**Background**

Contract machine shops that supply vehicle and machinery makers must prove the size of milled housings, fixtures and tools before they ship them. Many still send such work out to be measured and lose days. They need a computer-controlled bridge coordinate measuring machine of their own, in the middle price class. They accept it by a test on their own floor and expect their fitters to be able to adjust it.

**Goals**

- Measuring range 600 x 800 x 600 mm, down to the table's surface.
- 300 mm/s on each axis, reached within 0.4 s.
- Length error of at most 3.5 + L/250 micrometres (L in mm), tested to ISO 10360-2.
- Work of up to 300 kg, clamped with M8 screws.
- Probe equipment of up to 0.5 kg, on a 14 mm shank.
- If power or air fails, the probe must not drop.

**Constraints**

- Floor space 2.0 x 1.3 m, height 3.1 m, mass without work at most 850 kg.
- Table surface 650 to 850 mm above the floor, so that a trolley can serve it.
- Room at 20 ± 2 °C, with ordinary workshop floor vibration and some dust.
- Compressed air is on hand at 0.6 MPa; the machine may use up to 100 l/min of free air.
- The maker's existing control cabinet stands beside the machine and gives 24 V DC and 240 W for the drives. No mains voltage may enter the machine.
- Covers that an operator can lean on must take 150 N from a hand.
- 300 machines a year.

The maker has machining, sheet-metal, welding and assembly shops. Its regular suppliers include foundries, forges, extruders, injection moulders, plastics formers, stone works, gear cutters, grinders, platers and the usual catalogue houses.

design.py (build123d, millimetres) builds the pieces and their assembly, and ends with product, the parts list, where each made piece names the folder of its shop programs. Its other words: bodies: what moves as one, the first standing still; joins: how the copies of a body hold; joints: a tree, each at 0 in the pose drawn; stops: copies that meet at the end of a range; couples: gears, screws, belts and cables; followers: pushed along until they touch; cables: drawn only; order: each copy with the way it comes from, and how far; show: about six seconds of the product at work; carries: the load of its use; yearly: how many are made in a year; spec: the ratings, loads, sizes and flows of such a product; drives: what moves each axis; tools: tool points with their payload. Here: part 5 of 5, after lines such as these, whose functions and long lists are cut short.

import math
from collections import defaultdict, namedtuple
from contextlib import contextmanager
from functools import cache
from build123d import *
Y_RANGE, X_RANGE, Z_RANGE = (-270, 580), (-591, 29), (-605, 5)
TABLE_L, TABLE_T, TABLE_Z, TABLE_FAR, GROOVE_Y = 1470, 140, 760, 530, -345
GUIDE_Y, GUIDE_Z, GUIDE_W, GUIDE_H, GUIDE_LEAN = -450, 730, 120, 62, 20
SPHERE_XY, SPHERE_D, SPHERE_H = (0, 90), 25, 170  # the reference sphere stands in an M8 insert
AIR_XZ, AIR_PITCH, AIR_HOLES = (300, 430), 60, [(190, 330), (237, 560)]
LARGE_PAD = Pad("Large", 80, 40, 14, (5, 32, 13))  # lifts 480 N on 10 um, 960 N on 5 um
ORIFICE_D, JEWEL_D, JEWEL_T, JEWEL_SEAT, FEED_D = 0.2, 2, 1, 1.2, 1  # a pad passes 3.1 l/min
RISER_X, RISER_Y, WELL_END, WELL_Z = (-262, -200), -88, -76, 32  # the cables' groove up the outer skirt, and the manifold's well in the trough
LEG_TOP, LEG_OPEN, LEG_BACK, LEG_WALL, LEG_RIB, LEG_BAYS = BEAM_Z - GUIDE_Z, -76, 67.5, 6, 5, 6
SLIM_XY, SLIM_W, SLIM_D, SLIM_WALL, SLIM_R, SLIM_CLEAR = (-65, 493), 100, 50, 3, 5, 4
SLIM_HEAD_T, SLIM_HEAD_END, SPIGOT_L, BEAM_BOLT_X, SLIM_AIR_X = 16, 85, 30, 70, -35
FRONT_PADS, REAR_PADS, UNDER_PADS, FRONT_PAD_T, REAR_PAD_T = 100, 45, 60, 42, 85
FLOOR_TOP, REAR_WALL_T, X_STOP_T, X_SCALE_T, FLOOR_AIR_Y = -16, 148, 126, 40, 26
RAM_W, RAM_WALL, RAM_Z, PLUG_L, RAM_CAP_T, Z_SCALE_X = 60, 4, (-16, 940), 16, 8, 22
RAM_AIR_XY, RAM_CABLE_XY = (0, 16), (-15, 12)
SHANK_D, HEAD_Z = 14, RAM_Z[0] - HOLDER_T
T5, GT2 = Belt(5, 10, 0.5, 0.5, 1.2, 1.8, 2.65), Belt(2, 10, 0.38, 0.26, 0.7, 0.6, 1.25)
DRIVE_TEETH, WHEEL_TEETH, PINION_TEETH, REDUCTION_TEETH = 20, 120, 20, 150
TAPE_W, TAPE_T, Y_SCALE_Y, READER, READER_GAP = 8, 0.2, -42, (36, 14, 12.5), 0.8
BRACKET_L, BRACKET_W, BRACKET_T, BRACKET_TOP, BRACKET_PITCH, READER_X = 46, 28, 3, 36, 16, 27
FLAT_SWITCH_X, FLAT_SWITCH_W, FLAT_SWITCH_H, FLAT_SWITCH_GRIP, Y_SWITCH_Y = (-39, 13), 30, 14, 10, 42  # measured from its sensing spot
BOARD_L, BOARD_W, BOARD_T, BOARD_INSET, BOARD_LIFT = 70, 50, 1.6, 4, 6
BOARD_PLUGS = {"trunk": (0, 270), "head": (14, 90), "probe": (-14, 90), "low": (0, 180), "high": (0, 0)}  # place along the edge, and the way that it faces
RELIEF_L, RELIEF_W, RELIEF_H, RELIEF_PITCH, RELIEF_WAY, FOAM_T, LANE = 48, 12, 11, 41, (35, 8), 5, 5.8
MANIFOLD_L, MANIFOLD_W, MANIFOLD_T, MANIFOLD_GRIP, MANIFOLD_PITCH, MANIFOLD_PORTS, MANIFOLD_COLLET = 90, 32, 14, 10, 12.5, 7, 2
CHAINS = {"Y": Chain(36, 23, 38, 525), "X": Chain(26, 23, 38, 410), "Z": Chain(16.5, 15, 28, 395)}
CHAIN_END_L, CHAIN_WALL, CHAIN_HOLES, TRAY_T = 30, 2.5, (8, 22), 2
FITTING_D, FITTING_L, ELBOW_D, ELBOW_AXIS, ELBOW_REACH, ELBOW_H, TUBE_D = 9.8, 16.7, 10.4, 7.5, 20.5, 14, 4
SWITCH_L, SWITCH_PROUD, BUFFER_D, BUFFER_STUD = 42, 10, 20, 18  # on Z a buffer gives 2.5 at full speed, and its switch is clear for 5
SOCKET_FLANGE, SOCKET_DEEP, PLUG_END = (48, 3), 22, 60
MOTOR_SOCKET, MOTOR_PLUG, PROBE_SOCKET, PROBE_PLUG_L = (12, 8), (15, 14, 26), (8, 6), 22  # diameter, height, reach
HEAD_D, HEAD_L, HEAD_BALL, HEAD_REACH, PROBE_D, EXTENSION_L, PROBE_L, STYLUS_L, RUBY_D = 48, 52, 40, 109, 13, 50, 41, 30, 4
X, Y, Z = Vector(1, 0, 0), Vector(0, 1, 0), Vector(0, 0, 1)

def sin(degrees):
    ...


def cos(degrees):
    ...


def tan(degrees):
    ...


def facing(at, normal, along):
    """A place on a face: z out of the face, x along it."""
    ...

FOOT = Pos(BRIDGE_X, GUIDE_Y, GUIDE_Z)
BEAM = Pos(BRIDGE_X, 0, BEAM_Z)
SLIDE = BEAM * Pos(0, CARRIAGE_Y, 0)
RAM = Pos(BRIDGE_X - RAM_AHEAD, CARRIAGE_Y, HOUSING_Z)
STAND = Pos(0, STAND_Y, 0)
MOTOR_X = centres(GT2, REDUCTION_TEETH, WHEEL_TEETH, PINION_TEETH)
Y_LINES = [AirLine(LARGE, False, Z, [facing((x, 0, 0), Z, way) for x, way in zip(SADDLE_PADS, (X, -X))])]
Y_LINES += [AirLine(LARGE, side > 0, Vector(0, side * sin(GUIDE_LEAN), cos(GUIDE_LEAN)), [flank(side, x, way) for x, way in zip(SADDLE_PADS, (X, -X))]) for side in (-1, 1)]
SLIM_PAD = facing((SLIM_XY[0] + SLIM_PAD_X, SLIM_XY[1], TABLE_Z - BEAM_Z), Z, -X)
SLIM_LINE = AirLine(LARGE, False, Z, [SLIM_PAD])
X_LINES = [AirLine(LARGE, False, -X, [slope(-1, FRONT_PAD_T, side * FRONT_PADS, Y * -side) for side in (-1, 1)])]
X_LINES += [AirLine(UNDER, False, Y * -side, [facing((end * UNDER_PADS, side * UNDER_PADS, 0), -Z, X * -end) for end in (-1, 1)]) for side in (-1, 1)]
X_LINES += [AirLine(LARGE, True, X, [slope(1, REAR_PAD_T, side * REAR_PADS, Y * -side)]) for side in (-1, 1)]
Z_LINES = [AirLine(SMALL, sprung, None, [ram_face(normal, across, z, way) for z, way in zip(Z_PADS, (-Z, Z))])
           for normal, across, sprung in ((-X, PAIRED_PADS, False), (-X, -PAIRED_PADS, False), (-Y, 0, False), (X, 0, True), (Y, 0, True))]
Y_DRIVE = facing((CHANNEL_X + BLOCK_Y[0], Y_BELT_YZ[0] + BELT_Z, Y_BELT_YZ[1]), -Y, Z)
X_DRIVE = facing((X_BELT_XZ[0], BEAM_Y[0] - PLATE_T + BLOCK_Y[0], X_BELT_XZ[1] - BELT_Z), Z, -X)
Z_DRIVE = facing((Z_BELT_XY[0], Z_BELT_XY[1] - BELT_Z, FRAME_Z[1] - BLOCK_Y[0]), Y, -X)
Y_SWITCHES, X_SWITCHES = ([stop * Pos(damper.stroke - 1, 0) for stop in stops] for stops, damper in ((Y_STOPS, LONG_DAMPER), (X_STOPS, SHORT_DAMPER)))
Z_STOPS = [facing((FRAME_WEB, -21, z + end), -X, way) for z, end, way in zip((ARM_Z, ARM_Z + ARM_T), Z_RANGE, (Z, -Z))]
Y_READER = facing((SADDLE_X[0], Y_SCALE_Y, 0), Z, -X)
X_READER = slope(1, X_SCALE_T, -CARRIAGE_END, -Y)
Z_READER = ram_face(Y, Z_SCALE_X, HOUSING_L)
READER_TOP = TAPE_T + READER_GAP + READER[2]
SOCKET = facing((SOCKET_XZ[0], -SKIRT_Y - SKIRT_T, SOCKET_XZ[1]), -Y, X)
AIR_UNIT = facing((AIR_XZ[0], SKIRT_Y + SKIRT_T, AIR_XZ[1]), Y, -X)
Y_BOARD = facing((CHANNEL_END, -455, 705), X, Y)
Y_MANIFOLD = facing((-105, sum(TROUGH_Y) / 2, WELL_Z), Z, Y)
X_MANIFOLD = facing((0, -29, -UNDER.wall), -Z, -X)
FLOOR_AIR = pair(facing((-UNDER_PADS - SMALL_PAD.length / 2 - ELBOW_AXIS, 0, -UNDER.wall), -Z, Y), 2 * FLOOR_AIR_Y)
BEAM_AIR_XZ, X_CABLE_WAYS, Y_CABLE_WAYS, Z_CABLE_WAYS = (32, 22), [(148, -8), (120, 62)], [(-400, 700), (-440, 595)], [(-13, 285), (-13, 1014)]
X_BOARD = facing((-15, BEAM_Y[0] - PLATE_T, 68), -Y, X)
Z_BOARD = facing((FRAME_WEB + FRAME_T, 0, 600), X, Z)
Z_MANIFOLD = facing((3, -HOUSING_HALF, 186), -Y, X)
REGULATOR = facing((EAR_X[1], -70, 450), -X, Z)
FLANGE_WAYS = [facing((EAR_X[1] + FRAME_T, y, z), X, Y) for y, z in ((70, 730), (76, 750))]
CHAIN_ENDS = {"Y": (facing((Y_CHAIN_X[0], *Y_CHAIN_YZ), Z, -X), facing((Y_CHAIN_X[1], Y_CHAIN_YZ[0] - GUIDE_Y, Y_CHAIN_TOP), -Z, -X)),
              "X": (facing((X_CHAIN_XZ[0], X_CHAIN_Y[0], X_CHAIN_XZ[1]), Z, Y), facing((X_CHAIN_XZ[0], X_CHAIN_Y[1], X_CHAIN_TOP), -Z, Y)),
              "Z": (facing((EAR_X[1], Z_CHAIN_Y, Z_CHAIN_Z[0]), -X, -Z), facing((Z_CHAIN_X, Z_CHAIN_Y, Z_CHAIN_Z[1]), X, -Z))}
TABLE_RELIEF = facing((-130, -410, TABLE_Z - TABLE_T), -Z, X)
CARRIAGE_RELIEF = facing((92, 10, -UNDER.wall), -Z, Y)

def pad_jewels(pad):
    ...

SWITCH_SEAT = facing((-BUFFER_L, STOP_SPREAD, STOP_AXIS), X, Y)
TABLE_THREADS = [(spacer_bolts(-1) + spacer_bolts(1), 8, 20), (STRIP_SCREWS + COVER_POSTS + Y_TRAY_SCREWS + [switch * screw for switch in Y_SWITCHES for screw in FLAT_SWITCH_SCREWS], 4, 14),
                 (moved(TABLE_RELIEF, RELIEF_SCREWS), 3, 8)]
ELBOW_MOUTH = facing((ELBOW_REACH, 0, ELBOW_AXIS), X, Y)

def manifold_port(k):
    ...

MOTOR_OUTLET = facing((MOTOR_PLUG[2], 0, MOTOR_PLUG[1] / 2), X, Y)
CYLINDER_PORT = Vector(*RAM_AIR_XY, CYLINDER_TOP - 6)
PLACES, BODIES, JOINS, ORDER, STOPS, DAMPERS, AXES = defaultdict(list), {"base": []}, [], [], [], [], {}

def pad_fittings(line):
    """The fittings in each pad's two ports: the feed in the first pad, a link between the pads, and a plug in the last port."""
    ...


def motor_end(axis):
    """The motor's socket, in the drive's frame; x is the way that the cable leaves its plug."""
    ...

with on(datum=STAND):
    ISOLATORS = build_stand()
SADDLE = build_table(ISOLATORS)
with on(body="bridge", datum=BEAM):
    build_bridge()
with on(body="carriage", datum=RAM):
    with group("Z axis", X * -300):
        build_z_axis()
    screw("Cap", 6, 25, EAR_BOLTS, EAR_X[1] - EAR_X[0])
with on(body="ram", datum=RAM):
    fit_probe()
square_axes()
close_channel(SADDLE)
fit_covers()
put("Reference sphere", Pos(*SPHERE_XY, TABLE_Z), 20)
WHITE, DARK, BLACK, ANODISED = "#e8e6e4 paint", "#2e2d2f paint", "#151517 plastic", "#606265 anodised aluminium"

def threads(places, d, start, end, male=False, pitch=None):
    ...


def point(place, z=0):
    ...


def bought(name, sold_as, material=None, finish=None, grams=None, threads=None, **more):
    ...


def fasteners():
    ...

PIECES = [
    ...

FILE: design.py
    bought("Probe extension", f"probe extension bar {EXTENSION_L}, M8 to M8", "aluminium", "black anodised aluminium", 25, threads([Pos()], 8, 0, 5, True) + threads([Pos()], 8, -EXTENSION_L, 7 - EXTENSION_L)),
    bought("Touch probe", "kinematic touch-trigger probe, M8 mount, M2 stylus", "stainless steel", "stainless steel", 22, threads([Pos()], 8, 0, 5, True) + threads([Pos()], 2, -PROBE_L, 4 - PROBE_L)),
    bought("Stylus", f"stylus M2 x {STYLUS_L}, ruby ball {RUBY_D}", "stainless steel", "stainless steel", 0.7, threads([Pos()], 2, 0, 3, True)),
    bought("Reference sphere", "reference sphere 25, ceramic, on a post with M8 stud", "steel", "#f2f0ea plastic", 420, threads([Pos()], 8, 0, -12, True)),
    *fasteners()]


# ---------------------------------------------------------------- motion

TIP = point(RAM, HEAD_Z - HEAD_REACH - EXTENSION_L - PROBE_L - STYLUS_L)
SLIDES = [("Y", "base", "bridge", FOOT, X, Y_RANGE), ("X", "bridge", "carriage", SLIDE, Y, X_RANGE), ("Z", "carriage", "ram", RAM, Z, Z_RANGE)]
JOINTS, COUPLES, DRIVES, FOLLOWERS = [], [], [], []
for name, parent, body, datum, way, travel in SLIDES:
    unit = AXES[name]
    JOINTS.append({"name": name, "type": "slide", "on": parent, "moves": body, "at": point(datum), "axis": list(way), "range": list(travel)})
    for part, place in (("countershaft", unit["drive"]), ("motor", unit["drive"] * Pos(MOTOR_X, 0, 0)), ("idler", unit["idler"])):
        JOINTS.append({"name": f"{name} {part}", "type": "hinge", "on": parent, "moves": f"{name} {part}", "at": point(place), "axis": [round(v) for v in Plane(unit["drive"]).z_dir]})
    turn = round(Plane(unit["drive"]).z_dir.cross(unit["run"].y_dir).dot(way)) * 360 / (DRIVE_TEETH * T5.pitch)
    COUPLES += [{"follows": f"{name} countershaft", "drive": name, "ratio": turn, "between": [unit["pulley"], unit["clamp"]], "belt": unit["belt"]},
                {"follows": f"{name} motor", "drive": f"{name} countershaft", "ratio": WHEEL_TEETH / PINION_TEETH, "between": [unit["pinion"], unit["wheel"]], "belt": unit["reduction"]},
                {"follows": f"{name} idler", "drive": f"{name} countershaft", "between": [unit["roller"], unit["pulley"]], "belt": unit["belt"]}]
    DRIVES.append({"joint": name, "by": unit["by"], "rated": 90, "peak": 200, "speed": 300, "brake": name == "Z"})  # 0.25 N m x 6 on a pitch radius of 15.9
for name, parent, place, size, plunger, slide in DAMPERS:
    JOINTS.append({"name": name, "type": "slide", "on": parent, "moves": name, "at": point(place), "axis": [round(v) for v in Plane(place).z_dir], "range": [-size.stroke, 0]})
    FOLLOWERS.append({"joint": name, "between": [plunger, slide], "toward": 1})


def probing(dx, dy, dz, seconds):
    """Takes the stylus's ball to this offset from the middle of the reference sphere."""
    goal = Vector(*SPHERE_XY, TABLE_Z + SPHERE_H) + Vector(dx, dy, dz) - Vector(TIP)
    return {"move": {"Y": goal.X, "X": goal.Y, "Z": goal.Z}, "seconds": seconds}


TOUCH = (SPHERE_D + RUBY_D) / 2
SHOW = [probing(0, 0, 200, 1.4), probing(0, 0, TOUCH, 0.8), probing(0, 0, 50, 0.3), probing(-60, 0, 50, 0.3), probing(-60, 0, 0, 0.3), probing(-TOUCH, 0, 0, 0.3), probing(-60, 0, 0, 0.2),
        probing(-60, -60, 0, 0.3), probing(0, -60, 0, 0.3), probing(0, -TOUCH, 0, 0.3), probing(0, -60, 0, 0.2), probing(220, -320, 260, 1.2), {"move": {"Y": 0, "X": 0, "Z": 0}, "seconds": 1.9}]


# ---------------------------------------------------------------- cables and air tubes

LEAD, SIGNAL, POWER, AIR = "black rubber", "#77797c plastic", "#d96a1e plastic", "#2a6fd0 plastic"
WORLD, CABLES = Pos(), []
CHAIN_LINKS = {"Y": (("base", WORLD), ("bridge", FOOT)), "X": (("bridge", BEAM), ("carriage", SLIDE)), "Z": (("carriage", RAM), ("ram", RAM))}


def cable(d, finish, *runs):
    """Each run is (body, datum, corners); a corner is bent to 3 d, or to the radius that is its fourth number."""
    through = []
    for body, datum, corners in runs:
        points = [(datum * Pos(tuple(corner)[:3])).position for corner in corners]
        ways = [(b - a).normalized() for a, b in zip(points, points[1:])]
        marks = [(points[0], ways[0])]
        for corner, given, before, after in zip(points[1:], corners[1:], ways, ways[1:]):
            back = (*given, 3 * d)[3] * tan(before.get_angle(after) / 2)
            marks += [(corner - before * back, before), (corner + after * back, after)] if back > 0.1 else []
        marks.append((points[-1], ways[-1]))
        through += [[body, [round(v, 2) for v in at], [round(v, 3) for v in way]] for k, (at, way) in enumerate(marks) if not k or (at - marks[k - 1][0]).length > 0.1]
    CABLES.append({"d": d, "finish": finish, "through": through})


def chain_lane(axis, across, inward, start=0):
    """A lane of a chain, so far across it and toward the inside of its bend: its corners round the bend, and in the moving bracket."""
    chain, (fixed, moving), ((_, here), (_, there)) = CHAINS[axis], CHAIN_ENDS[axis], CHAIN_LINKS[axis]
    bend, r, z = (chain.straights + ((here * fixed).inverse() * there * moving).position.X) / 2, chain.radius - inward, chain.height / 2 + inward
    corners = [(*(fixed * Pos(x, across, h)).position, r) for x, h in ((start, z), (bend + r, z), (bend + r, z + 2 * r), (bend, z + 2 * r))]
    return corners, [(moving * Pos(x, -across, z)).position for x in (start + 10, start)]


def out_of(place, reach):
    """The first two corners of a cable that leaves a face along its z."""
    return [place.position, (place * Pos(0, 0, reach)).position]


def into(place, reach):
    return out_of(place, reach)[::-1]


def board_plug(board, name):
    along, turn = BOARD_PLUGS[name]
    return board * Rot(0, 0, turn) * facing(((BOARD_W if turn % 180 else BOARD_L) / 2 - 2, along, BOARD_LIFT + BOARD_T + 2.6), X, Y)


def motor_outlet(axis, drive):
    return drive * motor_end(axis) * MOTOR_OUTLET


def reader_end(reader):
    return reader * facing((READER_X + READER[0] / 2, 0, READER_TOP - READER[2] / 2), X, Y)


def switch_end(stop):
    return stop * SWITCH_SEAT * facing((0, 0, SWITCH_PROUD - SWITCH_L), -Z, X)


def flat_switch_end(switch):
    return switch * facing((FLAT_SWITCH_X[0], 0, FLAT_SWITCH_H / 2), -X, Y)


def mouth(name, place):
    return place * (ELBOW_MOUTH if name == "Air elbow" else Pos(0, 0, FITTING_L))


def air_line(body, datum, line, *feed, reach=14):
    """Feeds a line's first pad by these corners, and links it to the second."""
    first, *second = pad_fittings(line)
    cable(TUBE_D, AIR, (body, datum, [*feed, *into(mouth(*first[0]), reach)]))
    if second:
        cable(TUBE_D, AIR, (body, datum, [mouth(*first[1]).position, mouth(*second[0][0]).position]))


def pin(k):
    """A cable's place in the back of the socket."""
    return STAND * SOCKET * facing((11 * cos(360 * k / 7), 11 * sin(360 * k / 7), -SOCKET_DEEP), -Z, X)


def over_skirt(x, y=-225):
    return [(x, y, 480), (x, y, 617), (x, -385, 617)]


def lane(clamp, k):
    """Where cable k of six lies in a cable clamp."""
    return (clamp * Pos((k - 2.5) * LANE, 0, 3)).position


def y_chain(k, *start):
    """Lane k from the clamp under the granite, through the Y chain, to the groove in the saddle's skirt."""
    (entry, *bend), out = chain_lane("Y", 7 * (1 - k % 3), 3.3 if k > 2 else -3.3)
    held, rise = lane(TABLE_RELIEF, k), RISER_X[0] + 16 + 5.6 * k
    fixed = ("base", WORLD, [*start, held - Y * 20, (held.X, -470, entry[2]), (held.X, *entry[1:3]), *bend])
    return fixed, [out[0], (rise, out[1].Y, out[1].Z), (rise, RISER_Y - 4, -46)]


def up_the_leg(k, rise):
    """Past the band's edge, through the foot's toe, and up between the leg and its outer cover."""
    x = -16.25 + 6.5 * k
    return [(rise, -78, 112 - 3 * k), (-168 + 2 * k, -82, 172 - 8 * k), (x, -82, 420 - 12 * k), (x, -82, LEG_TOP - 40)]


def from_socket(k):
    fixed, rising = y_chain(k + 1, *out_of(pin(k + 1), 80 + 8 * k), *over_skirt(lane(TABLE_RELIEF, k + 1).X, -247 + 8 * k))
    x, y, _ = rising[-1]
    return fixed, ("bridge", FOOT, [*rising, (x, y, 28), (x, -78, 58), *up_the_leg(k, x)])


def leg_top(k):
    return -16.25 + 6.5 * k, GUIDE_Y - 82, -30


def x_chain(k, clamped, *start):
    """Lane k from the near beam plate, through the X chain, to its place in the clamp under the carriage."""
    (entry, *bend), out = chain_lane("X", 3.8 if k % 2 == 0 else -3.8, 3.3 if k in (1, 2) else -3.3)
    x, z, held = 138 + 6.5 * k, X_CABLE_WAYS[0][1], lane(CARRIAGE_RELIEF, clamped)
    fixed = ("bridge", BEAM, [*start, (x, -510 - 6 * k, z), (x, -460, z), (entry[0], -380, entry[2]), *bend])
    return fixed, [out[0], (out[1].X, held.Y, out[1].Z), (135, held.Y, 16), (135, held.Y, held.Z), held - X * 12]


for axis, ((fixed, here), (moving, there)) in CHAIN_LINKS.items():
    bend, out = chain_lane(axis, 0, 0, CHAIN_END_L)
    cable(CHAINS[axis].height, BLACK, (fixed, here, bend), (moving, there, out))

# Motors
cable(5, POWER, ("base", WORLD, [*out_of(pin(0), 50), *over_skirt(60)[:2], (60, -372, 610), (720, -372, 610), (763, -354.5, 610), (763, -354.5, 678), *into(motor_outlet("Y", Y_DRIVE), 17)]))
cable(5, POWER, *from_socket(0), ("bridge", BEAM, [leg_top(0), (leg_top(0)[0], GUIDE_Y - 82, 29), *into(motor_outlet("X", X_DRIVE), 20)]))
fixed, moving = x_chain(0, 3, leg_top(3), (leg_top(3)[0], GUIDE_Y - 82, 9), (40, -540, 9), (100, -534, 6))
cable(5, POWER, *from_socket(3), fixed, ("carriage", SLIDE, [*moving, (-145, moving[-1].Y, -39), (-145, -99, -39), (-165, -99, -39)]),
      ("carriage", RAM, [(62, -99, 21), (45, -99, 21), (45, -89, 140), (28, -88, 260), (8, -64, 400), (8, -64, 900), *into(motor_outlet("Z", Z_DRIVE), 60)]))

# Signal cables, from the socket to the three boards
cable(5, SIGNAL, ("base", WORLD, [*out_of(pin(6), 50), *over_skirt(45), (45, -452, 595), (821, -455, 595), *into(board_plug(Y_BOARD, "trunk"), 30)]))
cable(5, SIGNAL, *from_socket(1), ("bridge", BEAM, [leg_top(1), (leg_top(1)[0], GUIDE_Y - 82, -4), *into(board_plug(X_BOARD, "trunk"), 16)]))
fixed, moving = x_chain(1, 4, leg_top(2), (leg_top(2)[0], GUIDE_Y - 82, 16), (40, -546, 16), (100, -544, 10))
cable(5, SIGNAL, *from_socket(2), fixed, ("carriage", SLIDE, [*moving, (-135, moving[-1].Y, -39), (-135, 92, -39), (-165, 92, -39)]),
      ("carriage", RAM, [(62, 92, 21), (45, 92, 21), (45, 90.5, 135), (92, 90.5, 175), (92, 75, 320), (92, 75, 590), *into(board_plug(Z_BOARD, "trunk"), 40)]))

# Read heads
fixed, rising = y_chain(0, *out_of(board_plug(Y_BOARD, "head"), 26), (850, -469, 754), (850, -430, 595), (-40, -430, 590), (-60, -360, 600), (lane(TABLE_RELIEF, 0).X, -360, 617), lane(TABLE_RELIEF, 0) + Y * 20)
cable(4, LEAD, fixed, ("bridge", FOOT, [*rising, (*rising[-1][:2], 12), (-262, -99, 26), (-330, -99, 26), (-389, -80, 7), *into(reader_end(Y_READER), 24)]))
fixed, moving = x_chain(3, 0, *out_of(board_plug(X_BOARD, "head"), 24), (-29, -526, 115), (-20, -545, 40), (30, -552, 22), (120, -552, 0))
cable(4, LEAD, fixed, ("carriage", SLIDE, [moving[0], (moving[0].X, -100, moving[0].Z), (140, -140, 40), *into(reader_end(X_READER), 20)]))
cable(4, LEAD, ("carriage", RAM, [*out_of(reader_end(Z_READER), 25), (-50, 37, 385), (-50, -50, 420), (20, -89, 540), (92, -90, 570), *into(board_plug(Z_BOARD, "head"), 40)]))

# Limit switches, pressure switch and probe
cable(3, LEAD, ("base", WORLD, [*out_of(flat_switch_end(Y_SWITCHES[0]), 37), (-742, -372, 737), (-742, -372, 670), (740, -372, 670), (775, -392, 696), (840, -392, 696), (840, -512, 705), *into(board_plug(Y_BOARD, "low"), 24)]))
cable(3, LEAD, ("base", WORLD, [*out_of(flat_switch_end(Y_SWITCHES[1]), 25), (750, -398, 737), (785, -403, 737), (785, -403, 705), *into(board_plug(Y_BOARD, "high"), 19)]))
cable(3, LEAD, ("bridge", BEAM, [*out_of(flat_switch_end(X_SWITCHES[0]), 40), (112, -450, 65), (112, -496, 65), *into(board_plug(X_BOARD, "high"), 18)]))
cable(3, LEAD, ("bridge", BEAM, [*out_of(flat_switch_end(X_SWITCHES[1]), 40), (165, 506, 168), (168, -400, 168), (170, -425, 60), (128, -460, 60), (128, -497, 60), (30, -497, 56), (10, -520, 60), (-66, -520, 68), *into(board_plug(X_BOARD, "low"), 18)]))
for stop, (y, z), name in zip(Z_STOPS, Z_CABLE_WAYS, ("low", "high")):
    lead = out_of(switch_end(stop), abs(z - switch_end(stop).position.Z))
    cable(3, LEAD, ("carriage", RAM, [*lead, (110, y, z), (131, y, z), (131, y, (z + 600) / 2), *into(board_plug(Z_BOARD, name), 30)]))
cable(3, LEAD, ("base", WORLD, [*out_of(STAND * AIR_UNIT * facing((63, 52, 22), Y, X), AIR_HOLES[1][1] - AIR_XZ[1] - 52), (AIR_HOLES[1][0], 300, AIR_HOLES[1][1]), *into(pin(5), 120)]))


def z_chain(k, over, end, *start):
    """Lane k from behind the Z frame's web, through its flange and the Z chain, to a hole in the ram's cap."""
    (entry, *bend), out = chain_lane("Z", 2.5 - 5 * k, 0)
    way = FLANGE_WAYS[k].position
    fixed = ("carriage", RAM, [*start, (137 + 4 * k, way.Y - 12, way.Z), way + X * 25, way - X * (20 + 3 * k), (*entry[:2], entry[2] + 6), *bend])
    return fixed, [out[0], out[1] + Z * over, (*end, out[1].Z + over)]


fixed, moving = z_chain(0, 20, RAM_CABLE_XY, *out_of(board_plug(Z_BOARD, "probe"), 22), (137, -45, 650))
cable(3, LEAD, fixed, ("ram", RAM, [*moving, (*RAM_CABLE_XY, 120), *into(Pos(0, 0, HEAD_Z + PLUG_L + PROBE_PLUG_L), 40)]))

# The harness to the controller hangs in a loop beside the stand
cable(20, LEAD, ("base", WORLD, [*out_of(STAND * SOCKET * Pos(0, 0, PLUG_END), 66), (5, -465, 100, 90), (-30, -395, 10, 110), (-95, -320, 10, 110), (-170, 520, 10)]))

# Air: service unit to saddle, saddle to slim leg and carriage, carriage to Z housing and balance
y_ports, x_ports, z_ports = ([face * manifold_port(k) for k in range(MANIFOLD_PORTS)] for face in (Y_MANIFOLD, X_MANIFOLD, Z_MANIFOLD))
inlet = STAND * AIR_UNIT * facing((-85, 0, 22), -X, Y)
cable(8, AIR, ("base", WORLD, [(-140, 520, 4), (inlet.position.X + 40, inlet.position.Y, 4), *into(inlet, 40)]))
outlet = STAND * AIR_UNIT * facing((85, 0, 22), X, Y)
fixed, rising = y_chain(5, *out_of(outlet, 25), (AIR_HOLES[0][0], outlet.position.Y, AIR_HOLES[0][1]), (AIR_HOLES[0][0], 380, AIR_HOLES[0][1]), *over_skirt(lane(TABLE_RELIEF, 5).X))
cable(6, AIR, fixed, ("bridge", FOOT, [*rising, (*rising[-1][:2], 45), (rising[-1][0], y_ports[3].position.Y, 40), *into(y_ports[3], 20)]))
air_line("bridge", FOOT, Y_LINES[0], *out_of(y_ports[5], 100), (-255, -14, 43), (-280, -18, 43), (-322, -18, 43), reach=16)
air_line("bridge", FOOT, Y_LINES[1], *out_of(y_ports[4], 100), (-252, -30, 43), (-290, -62, 43), (-347.5, -56, 43), reach=36)
air_line("bridge", FOOT, Y_LINES[2], *out_of(y_ports[6], 100), (-255, 14.5, 43), (-347.5, 14.5, 43), reach=56)


def out_of_trough(port, x, k):
    return "bridge", FOOT, [port.position, (x, *tuple(port.position)[1:]), (x, -80, port.position.Z), *up_the_leg(k, x)]


hole, slim_elbow = (BEAM_AIR_XZ[0], -505, BEAM_AIR_XZ[1]), mouth(*pad_fittings(SLIM_LINE)[0][0])
cable(TUBE_D, AIR, out_of_trough(y_ports[1], RISER_X[1] - 4, 5),
      ("bridge", BEAM, [leg_top(5), (leg_top(5)[0], GUIDE_Y - 82, -5), (hole[0], -515, 10), hole, (hole[0], 380, hole[2]), (SLIM_AIR_X, 440, 24), (SLIM_AIR_X, SLIM_XY[1], 24), (SLIM_AIR_X, SLIM_XY[1], -200), *into(slim_elbow, 46)]))
fixed, moving = x_chain(2, 2, leg_top(4), (leg_top(4)[0], GUIDE_Y - 82, 2), (60, -528, 3), (104, -530, 3))
cable(6, AIR, out_of_trough(y_ports[2], RISER_X[1] - 11, 4), fixed, ("carriage", SLIDE, [*moving, *into(x_ports[0], moving[-1].Y - x_ports[0].position.Y)]))
air_line("carriage", SLIDE, X_LINES[0], *out_of(x_ports[5], 17), (-128, 6, -47), (-128, -147.5, -47), reach=23)
for line, port, way in zip(X_LINES[1:3], (x_ports[6], x_ports[4]), FLOOR_AIR):
    hole = way.position
    air_line("carriage", SLIDE, line, *out_of(port, max(hole.Y + 11, 12)), (-66, max(hole.Y, 1), -49), hole - Z * 14, reach=UNDER_PADS - ELBOW_REACH - FLOOR_AIR_Y)
air_line("carriage", SLIDE, X_LINES[3], *out_of(x_ports[1], 6), (25, 20, -54), (62, 20, -54), (84, -32, -54), (133, -92.5, -50), (133, -92.5, 30), reach=40)
air_line("carriage", SLIDE, X_LINES[4], *out_of(x_ports[2], 6), (12.5, 40, -54), (100, 40, -54), (133, 92.5, -50), (133, 92.5, 30), reach=40)
cable(6, AIR, ("carriage", SLIDE, [*out_of(x_ports[3], 8), (0, 34, -52), (-146, 34, -54), (-146, -91, -48), (-165, -91, -48)]),
      ("carriage", RAM, [(62.5, -91, 12), (44, -91, 12), (45, -78, 130), (-2, -86, 170), (-2, -84, 240), *into(z_ports[6], 36)]))
air_line("carriage", RAM, Z_LINES[0], *out_of(z_ports[0], 112))
air_line("carriage", RAM, Z_LINES[1], *out_of(z_ports[1], 120), (-46, -40, 324), (-46, -10, 324), reach=22)
air_line("carriage", RAM, Z_LINES[2], *out_of(z_ports[2], 12), (-16, -70, 240), (-16, -70, 316))
air_line("carriage", RAM, Z_LINES[3], *out_of(z_ports[4], 12), (21, -68, 240), (21, -68, 316), (36.5, -36, 316))
air_line("carriage", RAM, Z_LINES[4], *out_of(z_ports[5], 120), (44, -36, 324), (44, 36.5, 324), reach=22)
cable(TUBE_D, AIR, ("carriage", RAM, [*out_of(z_ports[3], 10), (14, -77, 232), (36, -78, 300), *into(REGULATOR * facing((-22, 0, 15), -X, Y), 40)]))
fixed, moving = z_chain(1, 14, RAM_AIR_XY, *out_of(REGULATOR * Pos(0, 0, 30), 18), (23, -80, 490), (50, -91, 640), (90, -91, 670), (141, -58, 700))
cable(TUBE_D, AIR, fixed, ("ram", RAM, [*moving, CYLINDER_PORT]))

product = {
    "name": "Bridge coordinate measuring machine",
    "yearly": 300,
    "pieces": {name: entry for pieces in PIECES for name, entry in pieces.items()},
    "bodies": BODIES,
    "joins": JOINS,
    "joints": JOINTS,
    "stops": STOPS,
    "couples": COUPLES,
    "followers": FOLLOWERS,
    "drives": DRIVES,
    "tools": [{"on": "Stylus-1", "at": TIP, "payload_kg": 0.5}],
    # Supply: the controller, in its own cabinet, feeds the socket with 24 V 10 A for the drives and 24 V 1 A for sensors and brake; each board makes 5 V 0.5 A for its read head.
    # Motors Y, X, Z (4.2 A, 10 A peak; at 300 mm/s the three draw 5 A from the supply): one PWM amplifier each, by a plugged cable of 2 x 0.5 mm2 that also holds the encoder's pairs.
    # Z brake (0.25 A; it holds 150 N against the ram's 45): from the controller's brake output, by a further pair in the Z motor's cable. It is on whenever the drives are off.
    # Read heads, limit switches and probe: by their leads to the axis's board, and by its signal cable to the counter, limit and probe inputs. A limit switch takes away the drive toward its end.
    # Pressure switch: by its lead, in series with the pendant's stop button, to the controller's safety relay. Either one has the amplifiers brake at 1.8 m/s2, within 25 mm;
    # after 0.3 s the relay drops a contactor, which cuts the drives and shorts each motor. If the power fails, the shorted motors alone (5.7 A) stop the bridge within 70 mm.
    # The controller fuses both rails, and no mains comes into the machine. The dampers take the bridge and the carriage at full speed.
    # Air: 0.45 MPa, 80 l/min, from the service unit to the manifolds of saddle, carriage and Z housing; 0.23 MPa balances the ram, and a check valve holds it if the air fails.
    "cables": CABLES,
    "order": ORDER,
    "show": SHOW,
    "carries": [{"on": ["Granite table-1"], "newtons": 3000}, {"on": ["Inner strip-1"], "newtons": 150}, {"on": ["Side cover-1"], "newtons": 150, "way": [0, 1, 0]}],  # the work, and a leaning hand
    "spec": {"grams": 757000, "size": [1751, 1160, 2760], "volts": 24, "watts": 240,
             "flows": [{"of": "air", "bar": 4.5, "in": point(BEAM * slim_elbow, -1), "out": point(BEAM * SLIM_PAD * pad_jewels(LARGE_PAD)[0], JEWEL_T / 2), "bore": ORIFICE_D}]},
}
